We supply a big toy retailer that reopens our price every year, and for next season they want an RC bumper car: kids chase each other round the living room, and when one car rams another in the side, a little robot driver flies out of the cockpit. Either flank has to work. The driver should jump at least 100 mm and go back in with one push by hand. A child testing it with a thumb shouldn't need more than 10 N on the side. Lights at the nose and tail, please. We'd make about 100,000 a year. It's a cheap toy and cost matters a great deal, so nothing clever that we can't defend in the price talks. They also want a second body colour later from the same tooling.

It must fit their tray: 210 mm long, 115 wide, 100 tall with the driver in, and no more than 300 g. It should do at least 1.4 m/s on a hard floor, turn round inside a 1 m wide hallway, and have 5 mm of clear ground under it everywhere. It will be driven flat out into walls and into other cars, over and over, so that is the normal duty, not abuse. Indoors only, dry, some dust and fluff.

It should run 30 minutes on a charge and be rechargeable. Several cars must play in one room without disturbing each other, at up to 15 m from the handset. Toy safety rules apply: the battery may only be reached with a tool, and the fastener has to stay with its cover. Handset and charger are separate jobs, so leave them out.

**Design reasoning**

**What a crash does**

The normal duty is ramming, so I start there. For a car of about 0.25 kg at 1.57 m/s, with a nose that I take at 1,000 N/mm, the wall pushes back with v√(km) = 1.57 × √(10⁶ × 0.25) ≈ 785 N, for some 2 ms; I round it up to 800 N. Two equal cars meeting flank to nose act as 0.125 kg on a softer 400 N/mm, which gives 350 N.

The nose needs a thick wall and the body a thin one, and the retailer wants a second body colour. So the ram is a separate black moulding with a 2.2 mm wall, against 1.3 mm for the body. One moulding for both would make the whole shell heavy or the nose weak, and would need masking and paint. Behind the ram, four upright ribs of the chassis carry the blow into the floor. A single rib in the middle, if it took it all, would bear 800 N on about 23 mm², or 34 MPa. That is close to what ABS stands, and too much for blow after blow. So the middle has two ribs, one close on each side of the ram's tip, and the pair alone bears 800 / 46 = 17 MPa. The outer two are a reserve.

**Throwing the driver**

The obvious release is a bump switch and a solenoid. It would have to pull about 4 N over 2.2 mm from the cell, with a driver stage and a switch on each side. The blow itself has force to spare, so I let it do the work. A silver oval on each flank slides 3 mm inward on a stem. A blade above the stem ends in a 38° wedge, which pushes a sliding catch toward the tail by (3 − 0.2) × tan 38° = 2.2 mm. The catch holds a barb on the driver's peg by 0.9 mm, so over 1 mm is left for play and bending. Since it opens toward the tail, ramming something head-on presses it shut.

The force by thumb: catch spring 3.0 N at full throw plus 1 N of drag at the barb, times tan(38° + 11° of friction), is 4.6 N. The oval's own spring and guides add nearly 2 N, so 6 to 7 N. In a crash, three ribs stop each oval at 3 mm. The catch could go 2.6 mm, so the crash doesn't reach it.

The ram stands 9.5 to 25 mm above the floor and the ovals are centred at 25 mm, so the ram strikes their lower half.

Under the cockpit stands a plunger on a coil spring of 0.3 N/mm. Cocked it pushes with 4.8 N. Over its 12 mm stroke it gives about 35 mJ, and the stroke is longer than the cockpit is deep (8.5 mm). A 16 g driver would rise 35 / (16 × 9.81) = 0.22 m without losses; I expect about 150 mm.

**Drive**

A 130-size brushed motor is cheap and has the power. At 9,000 rpm it gives 1 mN·m. On 48 mm rear tyres, 1.57 m/s needs 625 rpm, so 14.4:1. One stage from an 8-tooth pinion would need a 115-tooth wheel, 57.5 mm across at module 0.5, which is larger than the tyre. Two stages, 8:32 and 10:36, fit inside a small box. At 80 % efficiency the axle gets 11.5 mN·m for good and 32 mN·m at the 1 A current limit, which is 0.5 and 1.3 N at the tyres. With half the weight on the rear and a friction of 0.8, the tyres slip at about 1 N, so a car held against a wall spins its wheels rather than stalling. The controller cuts a stalled drive after 2 s all the same.

The axle is 3 mm C45 steel in greased moulded saddles right beside the hubs. Ball bearings would buy nothing at 0.1 m/s and under 1 N a side. I leave out a differential for cost, and pay for it in the turning circle.

**Steering in a hallway**

With a 98 mm wheelbase, 13° of lock would just turn the car within 1 m if nothing slipped. The solid rear axle pushes straight on, so I take 22° and relieve the wheel wells to suit.

A servo with feedback would steer in fine steps, but a chase game needs left, right and straight. A second 130 motor with the same pinion turns a 5:1 sector, whose 5.5 mm crank moves a tie bar, and a torsion spring brings it back. At the bar, the spring takes 0.66 N at the centre and 0.93 N at lock, drag 0.4 N, and scrubbing the tyres at a standstill about 0.4 N (1.23 N × 0.8 × 4 mm / 10 mm). That makes 1.5 and 1.7 N, against 2.3 and 3.1 N from the motor at 1 A. Its rated torque gives 1.12 N at lock, so it can hold there for good. At full lock each knuckle lies on a chassis rib, so a blow that pushes the wheel further passes the linkage by. A trim lever, clamped by a screw from below, shifts the spring's anchor.

**Cell, radio and wiring**

Each motor takes 0.35 A at its rated torque, lamps and radio 0.06 A. With both motors loaded like that, a 500 mAh cell lasts 39 minutes. One 14500 lithium cell, lying across the car, fits the 20 mm between ejector and drive motor. Three AAA cells side by side need 31.5 mm.

At 27 MHz a quarter-wave aerial is 2.8 m long and cars share a few fixed channels. At 2.4 GHz it is a 31 mm wire, and cars pair with their own handsets.

Each motor has a transistor bridge with a shunt. The car draws 2.1 A at most, through 3 A plugs and a 3 A switch. Leads are 26 AWG to cell and drive, 28 AWG to the steering and 30 AWG to three LEDs. Apart from the aerial, those on the board end in keyed plugs that differ in series or number of pins, so they aren't easily swapped. Combs keep leads off the blades, and a cable tie against a rib takes the pull at the cell.

**Making and building it**

At 100,000 a year all our plastic pieces are injection moulded; the flanks of chassis, ram and body have 0.7° of draft. Shell and trim are ABS, which takes glue and paint. Gears, knuckles, catch and plunger are acetal, because they slide. Tyres and flags are TPE. The pods and bonnet shield are translucent ABS, so three LEDs light large areas. Both ovals come from one mould, as do all six side ribs and both pinions. The wheel pins are cold-headed; the axle, with its collar, is turned.

Nearly everything goes into the chassis from above: gear train and cover, steering and cover, triggers, board, ejector. Then come switch, leads, wheels and ram, then the finished body, held by six screws from below. The lamp leads have slack to lift the body 40 mm and unplug them. The cell sits behind a hooked door with one captive screw.

**Check against the brief**

The model doesn't have the flaps named here yet, nor the narrower front wheels that go with them.

- Size: met without the flaps, 185 × 100.4 × 89.3 mm over ovals and helmet against 210 × 115 × 100 mm, and about 109 mm wide with the front wheels at full lock. The flaps will widen it to about 121 − 2 × 4 = 113 mm, to be checked once they are drawn.
- Mass: an estimated 251 g, and some 15 g more with two ABS flaps of 145 × 25 × 2 mm, to be weighed. It is over my own budget of 220 g but under 300 g.
- Speed: 1.57 m/s by calculation, to be tested.
- Hallway: 0.64 m swept circle on paper. The solid axle will widen it; to be tested.
- Ground clearance: met, 5.9 mm against 5 mm, at the head of the door screw, the lowest point.
- Driver's jump: about 150 mm expected, to be tested.
- Either flank: missed so far. Both ovals push the same catch, but each is just 30 mm long, and a hit on a wheel doesn't free the driver. Before release each oval needs a stiff flap over it that covers the flank and both wheels, hung from the body along its upper edge so that a hit near one end doesn't jam it. With 4 mm of swing and 2 mm of flap a side, the car would be 109 + 2 × (4 + 2) = 121 mm wide, so the front wheels must become 4 mm narrower and keep their 22° for the hallway. Still to be worked out: where the hinge sits on the curved fenders, how a flap that is pushed in clears a front wheel at lock, and how the front hubs, which now run on 8 mm of pin, stay steady on the 4 mm that would be left.
- Driver back in with one push: to be tested.
- Thumb force: 6 to 7 N, and about 8 N if the barb runs dry. On the flap it rises toward the hinge: 7 N at the oval becomes over 10 N nearer the hinge than 7/10 of the oval's distance. So the hinge must sit well above the area that a thumb can press. To be tested.
- Lights: met, one in the nose and one in each rear pod.
- Running time: 39 minutes on a hard floor by calculation. Constant ramming shortens it; to be tested.
- Recharging: met, but each charge means opening the door with a screwdriver.
- Radio, 15 m and several cars: to be tested.
- Battery access: met, with a tool and a captive screw. The other toy safety tests are still to be done.
- Second colour: met, from the same moulds.
- Repeated crashes: to be tested, the two middle ribs behind the ram first.
- Dust and fluff: to be tested; the floor has open vents under both motors.
- Cost: not costed; pieces, moulds and assembly must be priced before the price talks.

Weak spots still open: the release relies on grease. There is no slip clutch in the steering, so the controller must ramp the current before the stop. At a standstill on a grippy floor the centring spring may bring the wheels only about halfway back from lock, where its push has fallen to the 0.8 N of drag and scrub, until the car rolls. It must be replaced by one that gives more than 0.8 N at the centre, yet stays under the 1.12 N that the motor can hold at lock.

design.py (build123d, millimetres) builds the pieces and their assembly, and ends with product, the parts list, where each made piece names the folder of its shop programs. Part 1 of 3:

FILE: design.py
"""Radio-controlled bumper car with an ejecting robot driver. x: to the car's left; y: from the ram's tip to the tail; z: up."""

import math
from functools import cache

from build123d import *


BOW = "bow"  # marks a point of an outline that the edge curves through
SIDES = (1, -1)

# Mouldings
DRAFT = 0.7
WALL = 1.3
RIB = 1.5  # chassis floor and ribs
RAM_WALL = 2.2
PLAY = 0.2  # of moulded running fits
GRIP = 0.02  # of press fits; on the shafts a knurl stands 0.1 proud of it
LEAD_IN = 0.3
ETCH = 0.35  # depth of panel lines
SCREW, SCREW_LENGTH, LONG_SCREW = 2.3, 8, 10
PILOT, SCREW_HOLE, BOSS, WELL = 1.8, 2.5, 4.6, 5.0
PEG, PEG_HOLE = 2.0, 2.1  # of bonded trim

# Heights and widths of the car
UNDERSIDE, SEAM, SILL, DECK, REAR_DECK, REAR_FENDER_TOP = 9.5, 25, 40.3, 48, 50, 54.2
FLOOR = UNDERSIDE + RIB
HALF_WIDTH, WAIST, TAIL_HALF = 46, 23, 29.6
SKIRT_FRONT, SKIRT_REAR, TAIL = 88.3, 133, 177.2

# Wheels
FRONT_Y, FRONT_R, FRONT_WIDTH, FRONT_RIM_R, FRONT_FACE = 62, 20.2, 15, 16.3, 49
REAR_Y, REAR_R, REAR_WIDTH, REAR_RIM_R, REAR_FACE = 160.3, 24, 17, 18.3, 49.5
TREAD, SHOULDER, SIDEWALL, BEAD = 1.6, 2.4, 1.8, 1.4
STRETCH = 0.022  # a tyre's bore is so much under its rim
TREAD_ROOM, FLANK_ROOM = 1.7, 1  # round a front tyre at lock; its stretch and the kingpin's end play take 0.7 of the first
SPOKES, SIPE_PITCH = 5, 3.6
AXLE_D, AXLE_LENGTH, SADDLE_D, RIM_SEAT = 3, 88, 3.2, 9.3
GEAR_SEAT_D, GEAR_SEAT, COLLAR_D, COLLAR = 3.4, 7, 4.6, 1.2  # on the axle; the gear's bore clears the rims' knurls
BEARING_X, BEARING_HALF, END_PLAY = 31.4, 2.9, 0.3  # the axle's bearings end just inside the rear rims' hubs
PIN_D, PIN_LENGTH, PIN_HEAD_D, PIN_HEAD_H = 2.5, 15, 4.4, 0.9
HUB_FACE, HUB_BACK, HUB_D = 3.0, 4.8, 6  # the first two below the wheel's face
DISC_R, DISC_FACE, DISC_WALL = 13.5, 5.6, 1  # of the dummy brake discs

# Body, side outlines (y, z)
BONNET = [(8, 28.7), (24, 34.3, BOW), (33, 37, BOW), (44, 39.8, BOW), (61, 43.4, BOW), (76, 46.3, BOW), (85, DECK)]
SPINE = [*BONNET, (123.5, DECK), (125, REAR_DECK), (174.3, REAR_DECK), (TAIL, SEAM)]
FENDER_INNER = [(21.5, UNDERSIDE), (25.3, 26.3, BOW), (34.3, 38.7, BOW), (43, 42.9, BOW), (56, 46.3, BOW), (68, 47.3, BOW), (78.3, 46.8), (83.6, 40)]
FENDER_OUTER = [(27.6, UNDERSIDE), (31.6, 25.6, BOW), (39.6, 36.2, BOW), (48, 42, BOW), (58.5, 45.6, BOW), (68, 46.5, BOW), (78.3, 46.3), (83.6, 40)]
FENDER_INSIDE, FENDER_MIDDLE = 32.2, 39.3
FRONT_ARCH = [(36.7, 5), (37, 19), (44.3, 36.6, BOW), (FRONT_Y, 44), (78.3, 38.3, BOW), (87.3, SEAM), (87.5, 5)]
REAR_FENDER = [(126, 40), (134, REAR_FENDER_TOP), (173.2, REAR_FENDER_TOP), (184.9, 39.4)]
REAR_ARCH = [(185, 37.8), (183.6, 37.8), (172, 50.8), (149, 50.8), (137.8, 46.4, BOW), (133.2, 36), (SKIRT_REAR, SEAM)]
REAR_INSIDE, REAR_MIDDLE = 30, 38
RIB_Y, RIB_PITCH, RIBS, RIB_WIDTH, RIB_PEG_X = 91.7, 11.6, 3, 3.4, 34
RIB_BOW = [(29.4, 45.5), (35.6, 44.3, BOW), (40.6, SILL)]  # (x, z)
SCOOP, SCOOP_FLOOR, SCOOP_DEPTH = (41, 44.7, 90, 120.5), (41.8, 42.7, 93, 117.6), 1.2  # along each sill: x from and to, y from and to
CHANNEL_HALF, CHANNEL_FLOOR, CHANNEL_END = 2.1, 48.3, 169  # between the pods
REST_X, REST_JOINT = 22.7, 89.2  # the teardrop armrests
REST = [(82.4, 2, 48.3), (88.5, 4.4, 50.5), (99.5, 5.5, 53.4)]  # (y, half width, top)
REST_FRAME = [(-5.3, 102.8), (5.3, 102.8), (5, 91, BOW), (1.4, 81.9), (0, 81.3, BOW), (-1.4, 81.9), (-5, 91, BOW)]  # about REST_X
REST_PANEL = [(-3.3, 96), (0, 97.2, BOW), (3.3, 96), (2.9, REST_JOINT, BOW), (1.2, 84.1), (0, 83.4, BOW), (-1.2, 84.1), (-2.9, REST_JOINT, BOW)]

# Body, plan outlines (x, y), left halves
RAM = [(0, 0), (14, 4.6, BOW), (26, 11.6), (30.7, 15.6, BOW), (34.8, 20.2), (34.8, 30)]
APRON_FOOT = [(0, 9.8), (9.6, 12.6, BOW), (18, 17.1, BOW), (26, 23, BOW), (33, 29)]
APRON_TOP = [(0, 22.8), (9.6, 24.3, BOW), (18, 26.4, BOW), (26, 29.6, BOW), (33, 34)]
LEDGE = [(0, 11.9), (9.6, 15.5, BOW), (18, 20.1, BOW), (26, 25.1, BOW), (33, 30.6)]
BLOCK = [(26.2, 11.2), (37.5, 9.1), (41.4, 13.2, BOW), (44.6, 19.6, BOW), (45.8, 30.5), (26.2, 30.5)]
BLOCK_TOP, BLOCK_CHAMFER, BLOCK_ROOF = 22.3, 1.6, 1.7
STRIP = [(21.3, 36.3), (22.3, 35, BOW), (23.8, 35.6), (26.9, 44.4, BOW), (29, 53.6), (28.2, 54.9, BOW), (26.8, 54.2), (24.6, 45.2, BOW)]
LOOP = [(30.7, 47.5), (28.5, 40, BOW), (25.6, 34.2), (22.6, 33, BOW), (20.2, 35.6), (23.6, 45.4, BOW), (25.6, 54), (25.9, 66, BOW), (23.4, 77, BOW), (17.6, 85.5)]

# Bonnet shield, cowl and lamps
SHIELD_FOOT = [(0, 15.6), (8.6, 19.6, BOW), (14.8, 26.7, BOW), (19.5, 35.3, BOW), (22.8, 44, BOW), (24.6, 53, BOW), (25, 62, BOW), (24, 71, BOW), (21.3, 79, BOW), (16.8, 85)]
SHIELD_CROWN = [(0, 19.8), (5, 23.4, BOW), (9.2, 29.6, BOW), (12.8, 38.2, BOW), (15.9, 47.2, BOW), (18.2, 55.4, BOW), (19, 63, BOW), (18, 71, BOW), (15.4, 78, BOW), (11.5, 82.5)]
SHIELD_TOP = [(10, 32.6), (30, 40.3, BOW), (42, 43.6, BOW), (55, 46.2, BOW), (70, 48.5, BOW), (90, 50.2)]  # (y, z)
SHIELD_LINES = [((6.6, 46.7), (19.5, 34.6)), ((10.8, 52), (23, 42.8)), ((14.1, 57.4), (25, 52.1)), ((15.9, 63.7), (25.5, 60.5)), ((17, 70.3), (25, 69.6)), ((16.8, 76.7), (23, 77.2))]
SHIELD_PEGS = [(11, 42), (-11, 42), (0, 81)]
COWL_FOOT = [(0, 40.5), (7.4, 45.6, BOW), (11.7, 51.8, BOW), (15, 58, BOW), (17, 65, BOW), (17.9, 73, BOW), (17.4, 82.6)]
COWL_CROWN = [(0, 49.5), (1.6, 51.2, BOW), (4.8, 55.3, BOW), (7.7, 60.6, BOW), (9.8, 66.6, BOW), (11, 73.5, BOW), (11.2, 81)]
COWL_RIDGE = [(38, 46.8), (64, 54.2), (86, 57.3)]  # (y, z)
COWL_LINES = [((0, 50), (0, 66)), ((1.5, 66.3), (8.4, 59.7)), ((4.5, 73), (11.4, 71.2))]
COWL_PEGS, CREST_PEGS = [(7, 66), (-7, 66)], [(0, 72), (0, 78)]
HOOD_FRONT, HOOD_REAR, HOOD_HALF = 29.3, 48.4, 7.6
NOSE_LED_Y = 26
LAMP_TIP, LAMP_BROW, LAMP_HALF, LAMP_PEG_Y = 35.6, 43, 4, 45.5
HORN_X = 37.3
HORN_STUDS, STAKE_D, STAKE_HEIGHT = [(HORN_X, 17), (HORN_X, 23)], 3.2, 0.7  # heat-staked under the corner block
HORN = [(9.8, 0.9, 22.5), (13, 1.8, 24.9), (17.5, 2.9, 27.2), (24, 4.2, 29.4), (32, 5.4, 31)]  # (y, half width, ridge)

# Cockpit and driver
SEAT_Y, SEAT_FLOOR, SEAT_HALF, SEAT_DEPTH = 106.5, 39.5, 15, 20
ARM_X, ARM_Y, ARM_D = 15.2, SEAT_Y - 1, 6.2
LEG_X, LEG_D, KEY_WIDTH, KEY_Y = 8, 6.8, 4.2, 111
HEAD_Z, HEAD_R, BAND_R, NECK = 67.2, 21.1, 22.1, 53.2
CHIN_TOP, BROW, BAND_TOP, FACE_RIM, HEAD_JOINT = 58.7, 69.7, 78.7, 70.5, 76
EYE_D, EYE_TURN, EYE_DIP = 10.6, 27.5, 1.8
EYE_EDGE = math.sqrt(HEAD_R**2 - (EYE_D / 2) ** 2)
RIDGE_TILT, RIDGE_LEAN, RIDGE_FOOT, RIDGE_PEG_Y = 26, 1.5, 18.3, 4
VENT_Z, VENT_PITCH, VENTS = 69.5, 2.3, 4
BARB_D, BARB_Z, BARB_TIP, BARB_CONE, SHANK = 5, 29.6, 25, 25, 1.4  # the last: from the peg's axis to its flat back
PEG_GUIDE, SEAT_LEAD, HEM_LEAD = BARB_D + 0.4, 0.7, 0.8  # the bore that guides the peg; chamfers of the cockpit's rim and the trunk's hem
OVERTRAVEL = 0.8  # the driver goes so much deeper than it latches

# Pods, fins and flags
POD_X, POD_FRONT, POD_REAR, POD_TOP, POD_HALF = 15.6, 125.8, 156, 62, 11.4
POD_WALL = 1.1  # thin, to pass the light
SHROUD_LIP, SHROUD_END, NOZZLE_HALF, NOZZLE_END = 57.2, 170, 8.4, 167.8
POD_LED_Y, POD_SCREW_Y, POD_TAB_Y, FIN_PEGS = 133.5, 140.5, 158, [(0, 147), (0, 151.5)]
FIN = [(142.3, POD_TOP), (142.3, POD_TOP + 0.7), (144.5, 66.1, BOW), (148, 68.2), (177.2, 78.3), (177.7, 76.4), (175.4, 73.2), (157.5, 65.6), (156.3, POD_TOP)]  # (y, z)
FIN_LINES = (153.2, 170.6)
FLAG_Y, PLINTH_HALF, PLINTH_LENGTH, PLINTH_HEIGHT = 160, 7, 18, 1.8
FLAG_POLE, FLAG_PEG, FLAG_SOCKET = 3.4, 2.6, 2.6  # the peg's diameter and its socket's depth

# Drive
MODULE, SHIFT, BACKLASH = 0.5, 0.3, 0.1
PINION_TEETH, IDLER_TEETH, IDLER_PINION_TEETH, AXLE_TEETH, SECTOR_TEETH = 8, 32, 10, 36, 40
PINION_WIDTH, PINION_BORE, GEAR_WIDTH, IDLER_PINION_WIDTH, SECTOR_WIDTH, IDLER_PIN_D = 7, 6, 3, 5.5, 4.4, 2
IDLER_BORE = IDLER_PIN_D + 0.15
CAN_D, CAN_FLATS, CAN_LENGTH, NOSE_D, BELL_D, SHAFT_D, SHAFT_END, TAB_X = 20, 15, 25, 6, 10, 2, 9.5, 4.5  # 130-size motor
PINION_AT = SHAFT_END - PINION_BORE  # from the motor's face; the shaft bottoms in the blind bore
DRIVE_X, DRIVE_Y = 1, REAR_Y - 13
FIRST_STAGE = MODULE * (PINION_TEETH + IDLER_TEETH) / 2 + BACKLASH
SECOND_STAGE = MODULE * (IDLER_PINION_TEETH + AXLE_TEETH) / 2 + BACKLASH
IDLER_Y = (DRIVE_Y + REAR_Y + (FIRST_STAGE**2 - SECOND_STAGE**2) / (REAR_Y - DRIVE_Y)) / 2
IDLER_Z = REAR_R + math.sqrt(FIRST_STAGE**2 - (IDLER_Y - DRIVE_Y) ** 2)
DRIVE_RATIO = IDLER_TEETH / PINION_TEETH * AXLE_TEETH / IDLER_PINION_TEETH
BELL_WALL, NOSE_WALL, END_WALL = DRIVE_X - CAN_LENGTH - 1.7, DRIVE_X + 0.2, DRIVE_X + 16.5  # each wall's -x face
BOX_FRONT, MOTOR_BOX_REAR, GEAR_BOX_REAR, MOTOR_HOOD, GEAR_HOOD = 137.4, 164.3, 172, 35.6, 43
EAR = 2
GEARBOX_SCREWS = [(-17, 168.2, REAR_R), (24.5, 154.4, REAR_R), (-9, 134.4, MOTOR_HOOD - 1.2)]  # (x, y, top of the boss)

# Steering
KINGPIN_X, KINGPIN_D, KINGPIN_SEAT, LOCK, STEER_ARM, LINK_PIN = 31.5, 3.6, 12.5, 22, 10, 2.4
KNUCKLE_HALF, LOCK_STOP, LOCK_STOP_TOP = 1.9, (5.5, 7.5), 17.5  # the stops' faces lie so far along the knuckle's arm and tail
STEER_X, STEER_Y, STEER_Z, CRANK, PIVOT_D = -6, 57, 22, 5.5, 3
SECTOR_Y = STEER_Y + PINION_AT + SECTOR_WIDTH / 2
SECTOR_X = STEER_X + MODULE * (PINION_TEETH + SECTOR_TEETH) / 2 + BACKLASH
BAR_Y, BAR_WIDTH, BAR_BOTTOM, BAR_TOP, BAR_GUIDE_X = FRONT_Y + STEER_ARM, 4.4, FLOOR + 0.15, 13, 17
BAR_TRAVEL = STEER_ARM * math.sin(math.radians(LOCK))
SECTOR_SWING = math.degrees(math.asin(BAR_TRAVEL / CRANK))
STEER_WALLS = (STEER_Y - CAN_LENGTH - 1.7, STEER_Y + 0.2, 75.2)  # each wall's front face
STEER_COVER, BEAM_Y, BEAM_HEIGHT = STEER_Z + CAN_FLATS / 2 + 0.1, 4, 7
STEER_SCREWS = [(23, FRONT_Y), (-23, FRONT_Y), (7.5, 38)]
POST_X, POST_Y, POST_D, POST_FOOT_D, TRIM_ARM, TRIM_TAIL, TRIM_SWING = -8, 85, 3.2, 4.2, 6.5, 9, 6
# The centring spring pushes the tie bar with 0.66 N at the centre and 0.93 N at lock; greased, linkage and motor drag with 0.4 N.
COIL_R, COIL_WIRE, COIL_TURNS, COIL_PITCH, COIL_LEG, COIL_Z, COIL_PRELOAD = 2, 0.5, 3.5, 0.6, 15, 14.1, 40
SPRING_PIN, TRIM_PIN_TOP, BAR_PIN_TOP = 2 * COIL_R - COIL_WIRE, COIL_Z + 3, COIL_Z + 5.4

# Ejector and triggers; every slide is greased
TRIGGER_Y, TRIGGER_LENGTH, TRIGGER_HEIGHT, TRIGGER_TRAVEL, LOST_MOTION = 110.5, 29.6, 15.6, 3, 0.2
TRIGGER_BACK, TRIGGER_FLOOR, TRIGGER_FACE = 43.2, 47.4, 50
STEM_WIDTH, STEM_HEIGHT, STEM_END, STEM_GUIDES = 4, 2.4, 31, (16.2, 33.9)
BLADE_TIP, BLADE_LAND, WEDGE = 11.2, 0.6, 38  # the blade's wedge meets the catch in the catch's own plane
CATCH_BOTTOM, CATCH_TOP, CATCH_EDGE = BARB_Z, BARB_Z + 2.2, SEAT_Y + SHANK + PLAY
CATCH_Z, CATCH_HALF, CATCH_FORK, CATCH_WAIST = (CATCH_BOTTOM + CATCH_TOP) / 2, 8, 5.8, 6.8
CATCH_FRONT, CATCH_SHOULDER, CATCH_TABS, CATCH_SEAT, CATCH_TAIL = 99.6, 115, (119.4, 123.8), 128, 129.9
CATCH_THROW = (TRIGGER_TRAVEL - LOST_MOTION) * math.tan(math.radians(WEDGE))  # 2.2, for a barb that overlaps by 0.9 and the play of blade, catch and peg
CATCH_TRAVEL, BAYONET = 2.6, 4  # the trigger stops first, so that no crash reaches the catch; drawn further back, the catch leaves its ledges
HOUSING = CATCH_TOP + PLAY
HOUSING_SCREWS, HOUSING_POSTS = [(12.4, 103), (-12.4, 103)], [(11.6, 120.5), (-11.6, 120.5)]
COMB_SLOTS = (15.4, 17.6)  # on the housing; they keep the leads off the triggers' blades
PLUNGER_D, STROKE, SPRING_SEAT = 11.2, 12, 9.2
GATE_FLAT = 0.4  # on the plunger's skirt; it keeps the gate's stub off the tube
PLUNGER_TOP = CATCH_BOTTOM - PLAY - STROKE
SPRINGS = {  # wire, outside diameter, active coils, free length, fitted length
    "launch": (0.5, 7.8, 5.5, 23, PLUNGER_TOP - 1.2 - SPRING_SEAT),  # 4.8 N cocked, 35 mJ
    "trigger": (0.4, 5.8, 10, 14, TRIGGER_FLOOR - STEM_GUIDES[1] - RIB),
    "catch": (0.4, 4.4, 15, 21.4, 12.5),  # 2.4 N, against 1 N of drag at the barb (2 N dry)
}

# Electrics
CELL_D, CELL_LENGTH, CELL_X, CELL_Y, CELL_ROOM = 14.5, 52, -1.4, 125, 26.3  # the last: the x of the rib at its end; the bay takes the largest protected 14500 cell, 14.5 x 53
BAY_HALF, BAY_FRONT, BAY_REAR, BAY_ROOF = 28.2, 117.5, 137.4, 25.7
CELL_Z, PAD_THICKNESS = BAY_ROOF - CELL_D / 2 - 0.05, 2.5
PAIR_LENGTH, PAIR_DEPTH, PAIR_HEIGHT, PAIR_PITCH, PAIR_SOCKET, PAIR_Y = 26, 4, 7, 2.5, 17, 135  # JST RCY, wire to wire; it lies behind the cell
LEAD_X, GRIP_Y, LEAD_Z = 16.8, 129.5, 33.9  # where the cell's leads leave the bay and pass their strain relief
DOOR_SCREW, DOOR_HOOK_X, DOOR_HOOK_Y, DOOR_HOOK_HALF, DOOR_WALL = (33, 127.8), -33, 127.6, 2.8, 1.5
INSERT_D, INSERT_LENGTH, DOOR_THREAD, INSERT_TOP = 3.5, 4, 2.5, 15.4  # brass insert, M2.5
BOARD_FRONT, BOARD_REAR, BOARD_HALF, BOARD_Z, BOARD_THICKNESS = 78, 98.5, 20.5, 24, 1.0
BOARD_SCREWS, AERIAL_PAD = [(24, 94.7), (-24, 94.7)], (18.4, 80.2)
HEADERS = {  # JST series, poles, pitch, first pin (x, y), turn
    "supply": ("XH", 2, 2.5, (17, 93.6), 180), "drive": ("PH", 2, 2, (-17.5, 93.6), 0),
    "steering": ("ZH", 2, 1.5, (-17.5, 81.3), 0), "lamp": ("ZH", 6, 1.5, (2, 81.3), 0),
}
JST = {  # the header's end beyond a pin, its two sides, its height, the mated height, the board's hole
    "XH": (2.45, -3.4, 2.35, 7, 9.8, 1.0), "PH": (1.95, -2.8, 1.7, 6, 8, 0.75), "ZH": (1.5, -2.2, 1.3, 4.5, 5.6, 0.73),
}
CLIP_X, CLIP_Y = -22.5, 113  # holds the pod lamps' leads under the deck
SWITCH_X, KNOB_Y, SWITCH_TRAVEL, SWITCH_TOP = 23, 114, 2.2, 42
SWITCH_WIDTH, SWITCH_LENGTH, SWITCH_HEIGHT, SWITCH_PITCH, LEVER = 6.4, 12.6, 6.3, 4.7, 2.4
SWITCH_Y, KNOB_FLANGE = KNOB_Y + SWITCH_TRAVEL / 2, 1
TOWERS = [(13, 24, SEAM - 1.4), (33.3, 97.5, 29), (25.2, 169.5, 37)]  # (x, y, top) of the body screws' towers


# ---------------------------------------------------------------- sketches

def spot(axis, level, u, v):
    """A point of a sketch that is drawn square to an axis: (y, z), (x, z) or (x, y)."""
    return Vector({"x": (level, u, v), "y": (u, level, v), "z": (u, v, level)}[axis])


def edges_of(points, level=0, axis="z", slope=0):
    """The edges of a closed outline: lines, arcs through one BOW point, splines through more. slope lifts it along v."""
    edges, run = [], []
    for p in [*points, points[0]]:
        run.append(spot(axis, level + slope * p[1], p[0], p[1]))
        if len(p) == 2 and len(run) > 1:
            edges.append(Edge.make_line(*run) if len(run) == 2 else Edge.make_three_point_arc(*run) if len(run) == 3 else Edge.make_spline(run))
            run = run[-1:]
    return edges


def sketch(points, level=0, axis="z"):
    return Face(Wire(edges_of(points, level, axis)))


def inset(points, by):
    """A closed outline, moved inward."""
    after = [*points[1:], points[0]]
    turn = math.copysign(1, sum(p[0] * q[1] - q[0] * p[1] for p, q in zip(points, after)))
    normals = [Vector(p[1] - q[1], q[0] - p[0]).normalized() * turn for p, q in zip(points, after)]
    steps = [(m + n) * (by / (1 + m.dot(n))) for m, n in zip([normals[-1], *normals], normals)]
    return [(p[0] + s.X, p[1] + s.Y, *p[2:]) for p, s in zip(points, steps)]


def shifted(points, du=0, dv=0):
    return [(p[0] + du, p[1] + dv, *p[2:]) for p in points]


def whole(half):
    """An outline from its left half."""
    return [*half, *((-p[0], *p[1:]) for p in half[::-1] if p[0])]


def box(u0, u1, v0, v1):
    return [(u0, v0), (u1, v0), (u1, v1), (u0, v1)]


def rounded(u0, u1, v0, v1, r):
    k = r * (1 - math.sqrt(0.5))
    return [(u0 + r, v0), (u1 - r, v0), (u1 - k, v0 + k, BOW), (u1, v0 + r), (u1, v1 - r), (u1 - k, v1 - k, BOW),
            (u1 - r, v1), (u0 + r, v1), (u0 + k, v1 - k, BOW), (u0, v1 - r), (u0, v0 + r), (u0 + k, v0 + k, BOW)]


def stroke(a, b, width, round_ends=False):
    """A bar or slot from a to b."""
    a, b = Vector(a), Vector(b)
    along = (b - a).normalized() * width / 2
    across = Vector(-along.Y, along.X)
    points = [(a - across,), (b - across,), (b + along, BOW), (b + across,), (a + across,), (a - along, BOW)]
    return [(p.X, p.Y, *bow) for p, *bow in points if round_ends or not bow]


def polar(r, degrees, *bow):
    return (r * math.cos(math.radians(degrees)), r * math.sin(math.radians(degrees)), *bow)


def spun(points, degrees):
    return [polar(math.hypot(p[0], p[1]), math.degrees(math.atan2(p[1], p[0])) + degrees, *p[2:]) for p in points]


def teeth(count, shift, which=None):
    """Involute teeth of 20 degrees; tooth 0 points along u."""
    pitch, angle = MODULE * count / 2, math.radians(20)
    base, root, tip = pitch * math.cos(angle), pitch + MODULE * (shift - 1.25), pitch + MODULE * (shift + 1)
    involute = lambda a: math.tan(a) - a
    half = lambda r: math.degrees((math.pi / 2 + 2 * shift * math.tan(angle)) / count + involute(angle) - involute(math.acos(min(base / r, 1))))
    start = base if base > root + 0.1 else root
    flank = [(root,)] * (start > root) + [(start,), ((start + tip) / 2, BOW), (tip,)]
    return [polar(r, 360 * k / count + side * half(r), *bow) for k in which or range(count) for side in (-1, 1) for r, *bow in flank[::-side]]


# ---------------------------------------------------------------- features

ADD, CUT, KEEP, TOOL = Mode.ADD, Mode.SUBTRACT, Mode.INTERSECT, Mode.PRIVATE


def feature(solids, mode=ADD, pair=False):
    """Applies solids to the piece in hand; pair: on both sides of the car."""
    solids = solids if isinstance(solids, list) else [solids]
    if mode != TOOL:
        add(solids + [s.mirror(Plane.YZ) for s in solids if pair], mode=mode)
    return solids[0]


def blend(*sections, axis="z", mode=ADD, pair=False):
    """A ruled loft through sections (outline, level[, slope]); flat sides stay planes."""
    rings = [edges_of(s[0], s[1], axis, *s[2:]) for s in sections]
    faces = [Face(Wire(rings[0])), Face(Wire(rings[-1]))]
    for a, b in (edges for low, high in zip(rings, rings[1:]) for edges in zip(low, high)):
        p, q, r, s = a @ 0, a @ 1, b @ 1, b @ 0
        flat = a.geom_type == GeomType.LINE and abs((q - p).cross(s - p).normalized().dot(r - p)) < 1e-8
        faces.append(Face(Wire.make_polygon([p, q, r, s])) if flat else Face.make_surface_from_curves(a, b))
    return feature(Solid(Shell(faces)).fix(), mode, pair)


def pad(points, start, end, axis="z", draft=DRAFT, mode=ADD, pair=False):
    """An extrusion that narrows by its draft from start to end."""
    if draft:
        return blend((points, start), (inset(points, abs(end - start) * math.tan(math.radians(draft))), end), axis=axis, mode=mode, pair=pair)
    return feature(Solid.extrude(sketch(points, start, axis), spot(axis, end - start, 0, 0)), mode, pair)


def post(places, d, start, end, axis="z", draft=DRAFT, mode=ADD, pair=False):
    """Round bosses, pins or holes, of diameter d at start."""
    length = abs(end - start)
    planes = [Plane(spot(axis, start, *p), z_dir=spot(axis, end - start, 0, 0)) for p in (places if isinstance(places, list) else [places])]
    small = d / 2 - length * math.tan(math.radians(draft))
    return feature([Solid.make_cone(d / 2, small, length, p) if draft else Solid.make_cylinder(d / 2, length, p) for p in planes], mode, pair)


def led_in(places, d, start, end, axis, lead, draft, mode, pair):
    length = abs(end - start)
    section = sketch([(0, 0), (d / 2 + lead, 0), (d / 2, abs(lead)), (d / 2 + length * math.tan(math.radians(draft)), length), (0, length)], 0, "y")
    planes = [Plane(spot(axis, start, *p), z_dir=spot(axis, end - start, 0, 0)) for p in (places if isinstance(places, list) else [places])]
    return feature([Solid.revolve(section, 360, Axis.Z).moved(plane.location) for plane in planes], mode, pair)


def spigot(places, d, tip, root, axis="z", draft=0, mode=ADD, pair=False):
    """Pegs or journals with a chamfered tip."""
    return led_in(places, d, tip, root, axis, -LEAD_IN, draft, mode, pair)


def bore(places, d, mouth, end, axis="z", pair=False, lead=LEAD_IN):
    """Holes with a chamfered mouth."""
    return led_in(places, d, mouth, end, axis, lead, 0, CUT, pair)


def turned(points, at=(0, 0), mode=ADD, pair=False):
    """A half section (r, z), revolved about an upright axis."""
    return feature(Solid.revolve(sketch(points, 0, "y"), 360, Axis.Z).rotate(Axis.Z, 90).translate((*at, 0)), mode, pair)


def oval(length, height, level, axis="x", at=(TRIGGER_Y, SEAM)):
    return Wire([Edge.make_ellipse(length / 2, height / 2, Plane(spot(axis, level, *at), x_dir=spot(axis, 0, 1, 0), z_dir=spot(axis, 1, 0, 0)))])


def oval_pad(*sections, mode=ADD, pair=False):
    """A ruled loft through the trigger's ovals (growth all round, x)."""
    return feature(Solid.make_loft([oval(TRIGGER_LENGTH + 2 * g, TRIGGER_HEIGHT + 2 * g, x) for g, x in sections], ruled=True), mode, pair)


def dome(rim, z, top):
    """The arc of a spherical cap, from its rim (radius, z) to its top on the axis."""
    r = (rim**2 + (top - z) ** 2) / (2 * (top - z))
    half = math.acos(1 - (top - z) / r) / 2
    return [(rim, z), (r * math.sin(half), top - r + r * math.cos(half), BOW), (0, top)]


def egg(at, rx, ry, rz):
    """An ellipsoid with its poles on y and its seam underneath."""
    ball = Solid.make_sphere(1, Plane((0, 0, 0), x_dir=(0, 0, -1), z_dir=(0, 1, 0)))
    return ball.transform_geometry(Matrix([[rx, 0, 0, at[0]], [0, ry, 0, at[1]], [0, 0, rz, at[2]], [0, 0, 0, 1]]))


def flute(a, b, r):
    """A round-ended cutter from a to b."""
    length, k = (Vector(b) - Vector(a)).length, r * math.sqrt(0.5)
    cutter = turned([(0, -r), (k, -k, BOW), (r, 0), (r, length), (k, length + k, BOW), (0, length + r)], mode=TOOL)
    return cutter.moved(Plane(a, x_dir=(1, 0, 0), z_dir=Vector(b) - Vector(a)).location)


def under(line, lift=0):
    """All that lies under a side outline."""
    return pad([*shifted(line, 0, lift), (line[-1][0], 0), (line[0][0], 0)], -60, 60, "x", 0, TOOL)


def upright(points, low=20, high=70):
    return pad(points, low, high, draft=0, mode=TOOL)


# ---------------------------------------------------------------- body

def front_fender(by=0):
    """The left front fender as a solid, wider than it is; by: its surface moved inward."""
    sides = [inset([*line, (84, 20), (84, 5), (line[0][0] - 0.5, 5)], by) for line in (FENDER_INNER, FENDER_OUTER)]
    return blend((sides[0], 31), (sides[1], 47), axis="x", mode=TOOL)


def flanks(by=0):
    """The car's width, with the body's draft."""
    lean = math.tan(math.radians(DRAFT))
    return pad(whole([(HALF_WIDTH - by + SEAM * lean, 0), (HALF_WIDTH - by - 40 * lean, SEAM + 40)]), 0, 200, "y", 0, TOOL)


def inboard(x, z, lean):
    """What lies inboard of a wall that passes through (x, z) and leans outward as it rises."""
    return pad([(0, 0), (x - z * lean, 0), (x + (60 - z) * lean, 60), (0, 60)], 0, 200, "y", 0, TOOL)


def seat_outline(by=0):
    return rounded(-SEAT_HALF - by, SEAT_HALF + by, SEAT_Y - SEAT_DEPTH / 2 - by, SEAT_Y + SEAT_DEPTH / 2 + by, 5.5 + by)


def lamp_outline(by=0):
    return stroke((FENDER_MIDDLE, LAMP_TIP + LAMP_HALF - 0.6), (FENDER_MIDDLE, 46), 2 * (LAMP_HALF + by), True)


def armrest(by=0):
    """The arched teardrop beside the cockpit."""
    arch = lambda w, top: shifted([(-w, 45.5), (-0.66 * w, top - 0.3 * w), (0, top, BOW), (0.66 * w, top - 0.3 * w), (w, 45.5)], REST_X)
    hump = Solid.make_loft([Wire(edges_of(arch(half - by, top - by), y, "y")) for y, half, top in REST])
    tail = blend(*[(arch(REST[2][1] - by, z - by), y) for y, z in ((REST[2][0], REST[2][2]), (102.4 - by, 48.6 - by / 2))], axis="y", mode=TOOL)
    return hump + tail


def corner_block():
    shoulder = inset(BLOCK, 0.15)
    return blend((BLOCK, UNDERSIDE), (shoulder, BLOCK_TOP - BLOCK_CHAMFER), (inset(shoulder, BLOCK_CHAMFER), BLOCK_TOP), mode=TOOL)


def ram_opening():
    return pad(inset(whole([*RAM[:-1], (RAM[-1][0], 90)]), -PLAY), UNDERSIDE - 1, SEAM, mode=TOOL)


def ram_room():
    """The hollow of the ram."""
    return pad(inset(whole([*RAM[:-1], (RAM[-1][0], 36)]), RAM_WALL), UNDERSIDE - 1, TOWERS[0][2], mode=TOOL)


@cache
def body_skin():
    with BuildPart() as skin:
        # Nose: sloping apron under a pointed ledge; bonnet, deck and tail
        blend((whole([*APRON_FOOT, (33, 45)]), SEAM), (whole([*APRON_TOP, (33, 45)]), 38))
        blend((whole([*LEDGE, (33, 45)]), SEAM), (whole([*shifted(LEDGE, 0, 4.4), (33, 45)]), 44))
        blend((whole([(33, 42), (33, 78), (32.6, 80), (32.6, 128)]), SEAM), (whole([(33, 42), (33, 72), (28.3, 82), (28.3, 128)]), 50.5))
        pad(whole([(30.5, 126), (30.5, 180)]), SEAM, 51)
        feature(under(SPINE), KEEP)
        pad(whole([(33.4, 75.4), (33.4, 79), (47, 79), (47, SKIRT_REAR)]), SEAM, SILL, draft=0)  # sills
        feature(front_fender() - inboard(FENDER_INSIDE, 35, 0.03), pair=True)
        rear = pad([*REAR_FENDER, *REAR_ARCH, (126, SEAM)], 29, 47, "x", 0, TOOL) + pad(box(133.4, 173, REAR_DECK - WALL, 52), 29, REAR_INSIDE + 1.6, "x", 0, TOOL)
        feature(rear - inboard(REAR_INSIDE, REAR_DECK, 0.03), pair=True)
        feature(flanks(), KEEP)
        rear_arch = lambda p: 135 < p.Y < 178.7 and p.Z < 52
        fillet([e for e in skin.edges() if (abs((p := e.center()).X) > 45.4 and p.Z > (26 if p.Y < 80 else 39) and not rear_arch(p)) or p.Z > REAR_FENDER_TOP - 0.01], 0.7)
        feature(corner_block(), pair=True)
        pad(box(-50, 50, 0, 100), UNDERSIDE, 0, draft=0, mode=CUT)
        feature(armrest(), pair=True)
        pad(shifted(REST_FRAME, REST_X), DECK - 1.2, DECK + 0.4, draft=0, pair=True)
    return skin.part


@cache
def body_room():
    """The hollow of the body."""
    with BuildPart() as room:
        foot, top = ([*shifted(line[:-1], 0, dy), (34, line[-1][1] + dy + 1), (34, 46)] for line, dy in ((APRON_FOOT, 1.2), (APRON_TOP, 4)))
        blend((whole(foot), SEAM - 1), (whole(top), 41))
        blend((whole([(35, 44), (35, 76), (31.5, 79.5), (31.5, 128)]), SEAM - 1), (whole([(34, 44), (34, 68.5), (27, 81.5), (27, 128)]), 50.5))
        pad(whole([(28.8, 126), (28.8, 131), (32.1, 131.3), (32.1, 180)]), SEAM - 1, 51)
        feature(under([*SPINE[:-4], (124.2, DECK), (125.7, REAR_DECK), (173.1, REAR_DECK), (TAIL - 1.1, SEAM)], -WALL), KEEP)
        pad(box(-47, 47, 70, 140), SEAM - 1, SILL - WALL, draft=0)
        feature(front_fender(WALL) - inboard(FENDER_INSIDE + WALL, 35, 0.03), pair=True)
        rear = inset([*REAR_FENDER, (192, 30.5), (192, 22), (126, 22)], WALL)
        feature(pad(rear, 29, 47, "x", 0, TOOL) - inboard(REAR_INSIDE + 1.6, REAR_DECK, 0.03), pair=True)
        pad(inset([*BLOCK[:4], (45.8, 36), (26.2, 36)], WALL), UNDERSIDE - 1, BLOCK_TOP - BLOCK_ROOF, pair=True)
        feature(flanks(WALL), KEEP)
        feature(armrest(1.2), pair=True)
    return room.part


def band(line, width):
    """A narrow closed strip along an open line."""
    ends = [(2 * a[0] - b[0], 2 * a[1] - b[1]) for a, b in ((line[0], line[1]), (line[-1], line[-2]))]
    sides = [inset([ends[0], *line, ends[1]], by)[1:-1] for by in (width / 2, -width / 2)]
    return sides[0] + sides[1][::-1]


def rib_outline(by=0):
    (x0, z0), (x1, z1, _), (x2, z2) = RIB_BOW
    return [(x0, z0 - by), (x1 - 0.4 * by, z1 - 0.9 * by, BOW), (x2 - 1.4 * by, z2)]


def tyre_room(turn):
    """The room of the left front tyre, turned about its kingpin."""
    section = rounded(0, FRONT_R + TREAD_ROOM, -FRONT_WIDTH - FLANK_ROOM, FLANK_ROOM, SHOULDER + FLANK_ROOM)
    room = turned([(0, -FRONT_WIDTH - FLANK_ROOM), *section[1:7], (0, FLANK_ROOM)], mode=TOOL)
    return room.moved(Pos(KINGPIN_X, FRONT_Y, FRONT_R) * Rot(0, 0, turn) * Pos(FRONT_FACE - KINGPIN_X, 0, 0) * Rot(0, 90, 0))


RIB_PLACES = [RIB_Y + k * RIB_PITCH for k in range(RIBS)]
LED_PLACES = [(0, NOSE_LED_Y, 32.8), (POD_X, POD_LED_Y, REAR_DECK - WALL), (-POD_X, POD_LED_Y, REAR_DECK - WALL)]


def make_body():
    with BuildPart() as body:
        add(body_skin())
        add(body_room(), mode=CUT)
        # Openings for the ram, the front wheels and the triggers
        add(ram_opening(), mode=CUT)
        pad(FRONT_ARCH, 43, 50, "x", 0, CUT, pair=True)
        pad(box(-50, 50, 70, 90), SEAM, 0, draft=0, mode=CUT)
        oval_pad((0.3, 43), (0.3, 48), mode=CUT, pair=True)
        gusset = pad([(173.4, 51), (176.4, SEAM), (TAIL + 0.3, SEAM), (184.2, 38.2), (184.2, 39.1)], 28, 33, "x", 0, TOOL)  # ties the rear fender to the tail
        feature(gusset & pad([(29.1, SEAM - 1), (30.8, SEAM - 1), (31.5, 52), (29.9, 52)], 170, 186, "y", 0, TOOL), pair=True)
        # Cockpit, with its arm notches, key, dash and three holes
        pad(seat_outline(WALL), DECK - 0.5, SEAT_FLOOR - 1.4)
        post((ARM_X, ARM_Y), ARM_D + 1 + 2 * WALL, DECK - 0.5, SEAT_FLOOR - 1.4, pair=True)
        pad([(-7.4, 91.8), (0, 90.4, BOW), (7.4, 91.8), (7.2, 94.9), (0, 93.6, BOW), (-7.2, 94.9)], DECK - 0.5, 52.4, draft=3)
        key, rim = box(-KEY_WIDTH / 2, KEY_WIDTH / 2, KEY_Y, 120), DECK - SEAT_LEAD
        key = blend((inset(key, -0.1), SEAT_FLOOR - 1), (key, rim), (inset(key, 2 * SEAT_LEAD), rim + 2 * SEAT_LEAD), mode=TOOL)
        feature(blend((seat_outline(-0.1), SEAT_FLOOR), (seat_outline(), rim), (seat_outline(SEAT_LEAD), DECK), mode=TOOL) - key, CUT)
        notch = ARM_D / 2 + 0.5
        turned([(0, SEAT_FLOOR), (notch - 0.1, SEAT_FLOOR), (notch, rim), (notch + SEAT_LEAD, DECK), (notch + SEAT_LEAD + 0.05, DECK + 4), (0, DECK + 4)], (ARM_X, ARM_Y), CUT, pair=True)
        bore((0, SEAT_Y), PEG_GUIDE, SEAT_FLOOR, SEAT_FLOOR - 2, lead=1)
        post((LEG_X, SEAT_Y), LEG_D + 0.8, SEAT_FLOOR + 1, SEAT_FLOOR - 2, draft=0, mode=CUT, pair=True)
        # Well of the power switch; its floor traps the knob, and two ribs under it hold the switch down
        well = box(SWITCH_X - 3.3, SWITCH_X + 3.3, 108.2, 120.2)
        pad(box(SWITCH_X - 4.6, 28.4, 106.9, 121.5), DECK - 0.5, SWITCH_TOP + KNOB_FLANGE + PLAY)
        for y in (SWITCH_Y - 5.4, SWITCH_Y + 5.4):
            pad(box(SWITCH_X - 3, SWITCH_X + 3, y - 0.6, y + 0.6), SWITCH_TOP + 2, SWITCH_TOP + 0.05, draft=0)
        pad(well, DECK + 0.5, SWITCH_TOP + KNOB_FLANGE + PLAY + WALL, draft=3, mode=CUT)
        pad(box(SWITCH_X - 2.6, SWITCH_X + 2.6, KNOB_Y - 2.6, KNOB_Y + SWITCH_TRAVEL + 2.6), 45, 41, draft=0, mode=CUT)
        # A groove outlines two barrels on each armrest
        panel = shifted(REST_PANEL, REST_X)
        barrels = [upright(inset(panel, 0.55)) & upright(box(0, 40, y0, y1)) for y0, y1 in ((80, REST_JOINT - 0.3), (REST_JOINT + 0.3, 100))]
        feature(upright(panel, DECK + 0.1, 60).cut(armrest(0.4), *barrels), CUT, pair=True)
        # Sills: three webs under the ribs, and a long scoop, backed from inside
        for y in RIB_PLACES:
            web = pad([*rib_outline(1), (38.5, SILL - 0.5), (28.9, SILL - 0.5), (28.9, 44.5)], y - 2, y + 2, "y", 0, TOOL)
            feature(web & pad(box(20, 45, y - RIB_WIDTH / 2, y + RIB_WIDTH / 2), SILL - 1, 46, mode=TOOL), pair=True)
        post([(RIB_PEG_X, y) for y in RIB_PLACES], 1.5, 47, SILL + 0.5, draft=0, mode=CUT, pair=True)
        blend((box(SCOOP[0] - 1.2, 45.2, SCOOP[2] - 0.3, SCOOP[3] + 0.5), SILL - 1), (box(SCOOP_FLOOR[0] - 1, 45.2, *SCOOP_FLOOR[2:]), SILL - SCOOP_DEPTH - 1.1), pair=True)
        blend((box(*SCOOP), SILL), (box(*SCOOP_FLOOR), SILL - SCOOP_DEPTH), mode=CUT, pair=True)
        # Fender flutes, backed from inside
        pad([(63, 45.9), (63, 44.9), (77.4, 44.5), (77.4, 45.9)], FENDER_MIDDLE - 2.6, FENDER_MIDDLE + 2.6, "x", 0, pair=True)
        pad([(129.6, 44.6), (134.6, 53.4), (150, 53.4), (150, 52), (135.5, 52), (130.9, 43.9)], REAR_MIDDLE - 2.6, REAR_MIDDLE + 2.6, "x", 0, pair=True)
        feature(flute((FENDER_MIDDLE, 66.5, 48), (FENDER_MIDDLE, 82, 47.7), 2), CUT, pair=True)
        feature(flute((REAR_MIDDLE, 130, REAR_FENDER_TOP + 1), (REAR_MIDDLE, 146, REAR_FENDER_TOP + 1), 2), CUT, pair=True)
        feature(flute((REAR_MIDDLE, 129.5, 48.2), (REAR_MIDDLE, 134.9, 57.8), 2), CUT, pair=True)
        # Bonnet: a raised strip in a looped groove; a V channel between the pods, backed from inside
        feature(upright(band(LOOP, 0.7)) - under(BONNET + [(90, DECK)], -ETCH), CUT, pair=True)
        feature((upright(STRIP) & under(BONNET, 0.9)) - under(BONNET, -0.5), pair=True)
        blend((box(-CHANNEL_HALF - 1, CHANNEL_HALF + 1, 124.8, CHANNEL_END + 1), REAR_DECK - 1), (box(-1, 1, 123.8, CHANNEL_END - 1), CHANNEL_FLOOR - 1.1))
        blend((box(-CHANNEL_HALF, CHANNEL_HALF, 122, CHANNEL_END), REAR_DECK), (box(-0.3, 0.3, 122, CHANNEL_END - 2), CHANNEL_FLOOR), mode=CUT)
        # Bosses for the body screws, the flags and the nose lamp
        for (x, y, top), roof in zip(TOWERS, (34, SILL, REAR_DECK)):
            foot = max(top, SEAM)
            feature(post((x, y), BOSS, foot, roof + 1, draft=-DRAFT, mode=TOOL) & (under(SPINE, -0.6) if roof != SILL else upright(box(0, 50, 0, 200), 20, SILL - 0.6)), pair=True)
            bore((x, y), PILOT, foot, min(roof - 1.3, foot + 8), pair=True)
        post((REAR_MIDDLE, FLAG_Y), 5, REAR_FENDER_TOP - 0.5, REAR_FENDER_TOP - FLAG_SOCKET, pair=True)
        bore((REAR_MIDDLE, FLAG_Y), FLAG_PEG - 0.08, REAR_FENDER_TOP, 50, pair=True)
        feature(post((0, NOSE_LED_Y), 5.4, LED_PLACES[0][2], 37, draft=0, mode=TOOL) & under(BONNET, -0.6))
        feature(upright(lamp_outline(0.1), 25, 50) - front_fender(ETCH), CUT, pair=True)  # seats of the fender lamps
        feature(post((FENDER_MIDDLE, LAMP_PEG_Y), 4.2, 39, 44, draft=-DRAFT, mode=TOOL) & front_fender(0.7), pair=True)
        for turn in (LOCK, -LOCK):  # the wheel wells clear the tyres at both locks
            feature(tyre_room(turn), CUT, pair=True)
        # Holes for the 3 mm LEDs and the trim
        feature([post((x, y), 3.1, z - 1, z + 4, draft=0, mode=TOOL) for x, y, z in LED_PLACES], CUT)
        post(SHIELD_PEGS, PEG_HOLE, 50, 36, draft=0, mode=CUT)
        post([(FENDER_MIDDLE, LAMP_PEG_Y), (POD_X, POD_TAB_Y), (REAR_MIDDLE, FLAG_Y + 5.5)], PEG_HOLE, 56, 36, draft=0, mode=CUT, pair=True)
        post((POD_X, POD_SCREW_Y), SCREW_HOLE, 51, 48, draft=0, mode=CUT, pair=True)
        post(HORN_STUDS, PEG_HOLE, BLOCK_TOP + 1, 19, draft=0, mode=CUT, pair=True)
        # An opening under the shield, and a clip for the pod lamps' leads
        pad(whole([(7, 31), (7, 45), (16, 47.5), (18.5, 62), (15.5, 76)]), 30, 50, draft=0, mode=CUT)
        for x in (CLIP_X - 1.35, CLIP_X + 1.35):
            pad(box(x - 0.6, x + 0.6, CLIP_Y - 2, CLIP_Y + 2), DECK - 1, DECK - 5)
    return body.part


def make_ram():
    with BuildPart() as ram:
        pad(whole(RAM), UNDERSIDE, SEAM)
        fillet(ram.edges().filter_by_position(Axis.Z, SEAM - 0.01, SEAM + 0.01).filter_by(lambda e: e.center().Y < 29), 0.5)
        add(ram_room(), mode=CUT)
        post(TOWERS[0][:2], SCREW_HOLE, SEAM + 1, SEAM - 2, draft=0, mode=CUT, pair=True)
    return ram.part

def shield_solid(by=0):
    """The chamfered plateau; by: its surface moved inward."""
    foot, crown = (inset(whole(line), 1.5 * by) for line in (SHIELD_FOOT, SHIELD_CROWN))
    return blend((foot, 27.4, 0.235), (crown, 34.3, 0.225), mode=TOOL) & under(SHIELD_TOP, -by)


def hood(by=0):
    foot = inset(box(-HOOD_HALF, HOOD_HALF, HOOD_FRONT, HOOD_REAR), by)
    waist = inset(box(-6.9, 6.9, 31.3, 47.9), by)
    top = inset(box(-3.4, 3.4, 32.4, 46.4), 0.8 * by)
    block = blend((foot, 36), (waist, 45.2 - 0.4 * by, 0.1), (top, 48.5 - by, 0.13), mode=TOOL)
    return block if by else block.fillet(1, block.edges().filter_by_position(Axis.Z, 37, 60))


def make_shield():
    lens = lambda by: egg((0, 31.5, 35), 6.4 - by, 12.2 - by, 13 - by) & upright(box(-9, 9, 10, 33 + by))
    with BuildPart() as shield:
        add(shield_solid())
        skin = shield_solid(ETCH)
        feature([upright(stroke(a, b, 0.7)) - skin for a, b in SHIELD_LINES], CUT, pair=True)
        feature((upright(whole([(0, 17.8), (5, 23.4, BOW), (7.2, 31)])) & under(SHIELD_TOP, 0.7)) & pad(box(-9, 9, 15, 33), 30, 45, draft=0, mode=TOOL))  # bezel
        add([hood(), lens(0)])
        for room in (shield_solid(WALL), hood(1.2), lens(1.1)):
            add(room, mode=CUT)
        add(under(BONNET + [(90, DECK)]), mode=CUT)
        add(upright(box(-30, 30, 84.35, 90)), mode=CUT)  # land at the rear edge
        for x, y in SHIELD_PEGS:
            feature(spigot((x, y), PEG, 27.3 + 0.225 * y, 52, draft=DRAFT, mode=TOOL) & shield_solid(0.6))
        post(COWL_PEGS, PEG_HOLE, 52, 44, draft=0, mode=CUT)
        pad(whole([(4.4, 52), (4.4, 69), (11, 70), (11, 77.5)]), 42, 52, draft=0, mode=CUT)  # under the cowl
    return shield.part


def cowl_crown(lift=0):
    """All that lies under the cowl's crowned top."""
    arches = [Wire(edges_of([(-20, z - 4.2 + lift), (0, z + lift, BOW), (20, z - 4.2 + lift), (20, 30), (-20, 30)], y, "y")) for y, z in COWL_RIDGE]
    return Solid.make_loft(arches)


def cowl_solid(by=0):
    foot, crown = (inset(whole(line), 1.15 * by) for line in (COWL_FOOT, COWL_CROWN))
    return blend((foot, 36.3, 0.145), (crown, 43.6, 0.175), mode=TOOL) & cowl_crown(-by)


def make_cowl():
    with BuildPart() as cowl:
        add(cowl_solid())
        # Six panels, sunk inside a rim
        panels = inset(whole([*COWL_CROWN[:-1], (COWL_CROWN[-1][0], 84)]), 0.9)
        feature(upright(panels) - cowl_crown(-0.5), CUT)
        layer = upright(inset(panels, 0.1)) - cowl_crown(-0.5 - ETCH)
        lines = [upright(stroke(a, b, 0.8)) & layer for a, b in COWL_LINES]
        feature(lines[1:], CUT, pair=True)
        feature(lines[0], CUT)
        add(cowl_solid(WALL) & cowl_crown(-0.5 - WALL), mode=CUT)
        add(under(SHIELD_TOP), mode=CUT)
        add(upright(box(-30, 30, 82.15, 90)), mode=CUT)  # land at the rear edge
        pad(box(-HOOD_HALF + 0.2, HOOD_HALF - 0.2, 30, HOOD_REAR - 0.1), 40, 60, mode=CUT)  # clears the lamp hood
        for place in COWL_PEGS:
            feature(spigot(place, PEG, 45.5, 56, draft=DRAFT, mode=TOOL) & cowl_crown(-1.2))
        post(CREST_PEGS, PEG_HOLE, 60, 51, draft=0, mode=CUT)
    return cowl.part


def make_crest():
    with BuildPart() as crest:
        add(egg((0, 82, 53.3), 7, 18, 6.9))
        pad([(60, 50), (81.2, 50), (80.6, 62), (60, 62)], -9, 9, "x", 0, KEEP)
        add(cowl_crown(-0.5), mode=CUT)
        spigot(CREST_PEGS, PEG, 52.8, 57)
    return crest.part


def make_rib():
    with BuildPart() as rib:
        pad(rib_outline() + rib_outline(1)[::-1], -RIB_WIDTH / 2, RIB_WIDTH / 2, "y", 0)
        post((RIB_PEG_X, 0), 1.4, 41.6, 44.3, draft=0)
    return rib.part


def make_left_horn(staked=True):
    """A wedge with a blunt ridge, seated on the corner block and against the fender."""
    foot, roof = BLOCK_TOP - 1, BLOCK_TOP - BLOCK_ROOF
    wedge = lambda half, top: shifted([(-half, foot), (half, foot), (0.55, top - 0.35), (0, top, BOW), (-0.55, top - 0.35)], HORN_X)
    with BuildPart() as horn:
        add(Solid.make_loft([Wire(edges_of(wedge(half, top), y, "y")) for y, half, top in HORN]))
        for seat in (corner_block(), front_fender(), ram_opening(), upright(box(20, 50, 13, 40), 20, BLOCK_TOP)):
            add(seat, mode=CUT)
        if staked:
            post(HORN_STUDS, PEG, BLOCK_TOP + 1, roof, draft=0)
            post(HORN_STUDS, STAKE_D, roof, roof - STAKE_HEIGHT, draft=0)
        else:
            spigot(HORN_STUDS, PEG, roof - STAKE_HEIGHT * (STAKE_D / PEG) ** 2, BLOCK_TOP + 1)
    return horn.part


def make_right_horn(staked=True):
    with BuildPart() as horn:
        add(mirror(make_left_horn(staked), Plane.YZ, mode=TOOL))
    return horn.part


def make_left_lamp():
    x = FENDER_MIDDLE
    brow = lambda r, z: [(x - r, 34), (x - r + 0.15, z), (x, z + r - 0.15, BOW), (x + r - 0.15, z), (x + r, 34)]
    with BuildPart() as lamp:
        feature(upright(lamp_outline(), 25, 50) & front_fender(-1.1))
        # Lens: three ribs left standing in a sunk field
        field = upright(lamp_outline(-0.8), 25, 50) - front_fender(-0.65)
        feature([field & upright(box(30, 50, y0, y1)) for y0, y1 in ((30, 37), (37.9, 38.8), (39.7, 40.6), (41.5, LAMP_BROW + 1))], CUT)
        barrel = blend((brow(3.85, 43.4), 42), (brow(3.4, 42.8), 52.5), axis="y", mode=TOOL)
        feature(barrel & pad([(LAMP_BROW - 0.5, 33), (LAMP_BROW + 0.9, 48), (48, 48), (50.3, 46.9, BOW), (51.4, 45.3), (51.45, 33)], 30, 50, "x", 0, TOOL))
        feature(pad(brow(2.9, 43.3), 41, 45, "y", 0, TOOL) & pad([(LAMP_BROW - 0.5, 38), (LAMP_BROW + 0.4, 48), (46, 48), (46, 38)], 30, 50, "x", 0, TOOL))
        add(front_fender(), mode=CUT)
        feature(upright(lamp_outline(), 25, 50) & front_fender(-0.2) - front_fender(ETCH))
        spigot((x, LAMP_PEG_Y), PEG, 39.4, 44)
    return lamp.part


def make_right_lamp():
    with BuildPart() as lamp:
        add(mirror(make_left_lamp(), Plane.YZ, mode=TOOL))
    return lamp.part


def pod_block(by=0):
    low = REAR_DECK - 2 * by
    lip, foot = (POD_REAR - 0.25, POD_REAR - 0.1) if by else (POD_REAR, POD_REAR - 0.2)  # the core draws both faces of the rear wall
    side = inset([(POD_FRONT - 1.6, REAR_DECK - 3), (132.6, POD_TOP), (153, POD_TOP), (lip, SHROUD_LIP + 0.4), (foot, REAR_DECK - 3)], by)
    front = inset(whole([(POD_HALF + 0.5, REAR_DECK - 3), (9, 59.8), (6.6, POD_TOP)]), by)
    slant = 1.25 * by
    corner = blend((whole([(10.2 - slant, 124), (14 - slant, 129), (14, 160)]), REAR_DECK - 3), (whole([(3.4 - slant, 129), (9.6 - slant, 137.2), (14, 160)]), POD_TOP + 1), mode=TOOL)
    return pad(side, -15, 15, "x", 0, TOOL) & pad(front, 120, 165, "y", 0, TOOL) & corner & upright(box(-20, 20, POD_FRONT + 0.5, 170), low, 70)


def make_left_pod():
    shroud = lambda w: whole([(w, SHROUD_LIP), (w - 1.7, 60.4, BOW), (4.6, POD_TOP - 0.1)])
    nozzle = whole([(3.6, REAR_DECK + 0.2), (6.7, 52.7, BOW), (NOZZLE_HALF, SHROUD_LIP), (NOZZLE_HALF - 1, SHROUD_LIP + 1)])
    with BuildPart() as pod:
        add(pod_block())
        ends = pad([(148, 56), (SHROUD_END + 0.3, 56), (SHROUD_END - 1.3, 63), (148, 63)], -15, 15, "x", 0, TOOL)
        feature(blend((shroud(8.9), 149), (shroud(10.2), 171), axis="y", mode=TOOL) & ends)
        ends = [(153, 52.4), (NOZZLE_END - 1.5, 52.4), (NOZZLE_END - 1.45, REAR_DECK), (NOZZLE_END - 0.2, REAR_DECK), (NOZZLE_END + 0.1, 60), (153, 60)]
        feature(pad(nozzle, 152, 170, "y", 0, TOOL) & pad(ends, -9, 9, "x", 0, TOOL))
        backing = pad([(POD_FRONT - 5, 47), (POD_FRONT + 0.9, 47), (134.3, 60.6), (134.3, 64), (POD_FRONT - 5, 64)], -6.1, 6.1, "x", 0, TOOL)  # of the front panel
        feature(pod_block(POD_WALL) - backing, CUT)
        room = whole([(5.9, 48), (5.7, 59), (4, POD_TOP - 1.4)])
        feature(pad(room, 150, 170, "y", 0, TOOL) & pad([(149, 47), (NOZZLE_END - 1.4, 47), (NOZZLE_END - 1.7, 63), (149, 63)], -9, 9, "x", 0, TOOL), CUT)
        # Front panel, flank slots, and the arched opening of the inner flank
        panel = pad([(POD_FRONT - 5, 51), (POD_FRONT + 1.6, 51), (131, 57.4), (131.1, 64), (POD_FRONT - 5, 64)], -6, 6, "x", 0, TOOL)
        feature(panel & blend((box(-5.2, 5.2, 120, 135), 50), (box(-5.4, 5.4, 120, 135), 65), mode=TOOL) & upright(whole([(5.1, 120), (5.1, 126.2), (4, 131.2)])), CUT)
        for y in (140.5, 147):
            pad([(y - 0.8, 49), (y - 0.7, 54.2), (y, 54.9, BOW), (y + 0.7, 54.2), (y + 0.8, 49)], 8, 14, "x", 0, CUT, pair=True)
        pad([(149.4, 49), (149.5, 53), (151.7, 55.2, BOW), (153.9, 53), (154, 49)], -14, -7, "x", 0, CUT)
        # Screw boss, locating peg and the holes for the fin
        post((0, POD_SCREW_Y), BOSS, REAR_DECK, POD_TOP - 0.6, draft=-DRAFT)
        bore((0, POD_SCREW_Y), PILOT, REAR_DECK, POD_TOP - 1.3)
        spigot((0, POD_TAB_Y), PEG, REAR_DECK - 1.6, POD_TOP - 0.6, draft=DRAFT)
        post(FIN_PEGS, PEG_HOLE, POD_TOP + 1, POD_TOP - 2, draft=0, mode=CUT)
    return pod.part


def make_right_pod():
    with BuildPart() as pod:
        add(mirror(make_left_pod(), Plane.YZ, mode=TOOL))
    return pod.part


def fin_solid(by=0):
    plan = inset(whole([(4.7, 140), (4.4, 156), (3.1, 180)]), by)
    with BuildPart(mode=TOOL) as fin:
        pad(inset(FIN, by), -6, 6, "x", 0)
        pad(plan, POD_TOP - 1, 80, draft=1, mode=KEEP)
        back = [face for face in fin.faces() if face.normal_at().Z > 0.5]
        chamfer([edge for face in back for edge in face.edges() if abs(edge.center().X) > 2], 0.8)
    return fin.part


def make_fin():
    with BuildPart() as fin:
        add(fin_solid())
        feature([upright(box(-7, 7, y - 0.3, y + 0.3), 60, 80) - fin_solid(0.3) for y in FIN_LINES], CUT)
        channel = pad([(142.9, 61), (146.8, 66.2), (153.2, 68.6), (175.2, 76.2), (175.5, 61)], -5, 5, "x", 0, TOOL)
        feature(channel & pad(whole([(3.3, 140), (3, 156), (1.85, 177)]), POD_TOP - 1, 80, draft=1, mode=TOOL), CUT)
        for (x, y), top in zip(FIN_PEGS, (66.9, 68.5)):
            spigot((x, y), PEG, POD_TOP - 2, top, draft=DRAFT)
    return fin.part


def make_plinth():
    foot = box(-PLINTH_HALF, PLINTH_HALF, -PLINTH_LENGTH / 2, PLINTH_LENGTH / 2)
    with BuildPart() as plinth:
        blend((foot, 0), (foot, 0.5), (inset(foot, 1.3), PLINTH_HEIGHT))
        bore((0, 0), FLAG_POLE + 0.1, PLINTH_HEIGHT, -1, lead=0.8)
        spigot((0, 5.5), PEG, -1.8, 0.5)
    return plinth.part


def make_flag():
    """Soft, so that a knock or a fall only bends it; its barb snaps through the fender."""
    foot, barb, r, pole = -PLINTH_HEIGHT, -PLINTH_HEIGHT - FLAG_SOCKET, FLAG_PEG / 2, FLAG_POLE / 2
    cloth = [(0.8, 3.8), (5, 2.9, BOW), (10, 4.4, BOW), (15, 4.8), (14.7, 9, BOW), (15.4, 13.5), (11, 13.2, BOW), (6, 11.2, BOW), (0.8, 11.4)]
    with BuildPart() as flag:
        turned([(0, barb - 1.8), (r - 0.4, barb - 1.8), (pole, barb - 0.4), (pole, barb), (r, barb), (r, foot), (pole, foot), *dome(1.55, 12.3, 15.9)])
        pad(cloth, -0.7, 0.7, "x", 0)
    return flag.part


def make_knob():
    with BuildPart() as knob:
        pad(rounded(-2.45, 2.45, -2.45, 2.45, 0.5), 0.5, 7.1, draft=0.6)
        pad(box(-3.5, 3.5, -3, 3), 0, KNOB_FLANGE - 0.05, draft=0)  # trapped under the body
        grip = (LEVER - GRIP) / 2
        pad(box(-grip, grip, -grip, grip), 0, 4.2, draft=0, mode=CUT)  # grips the switch's lever
    return knob.part
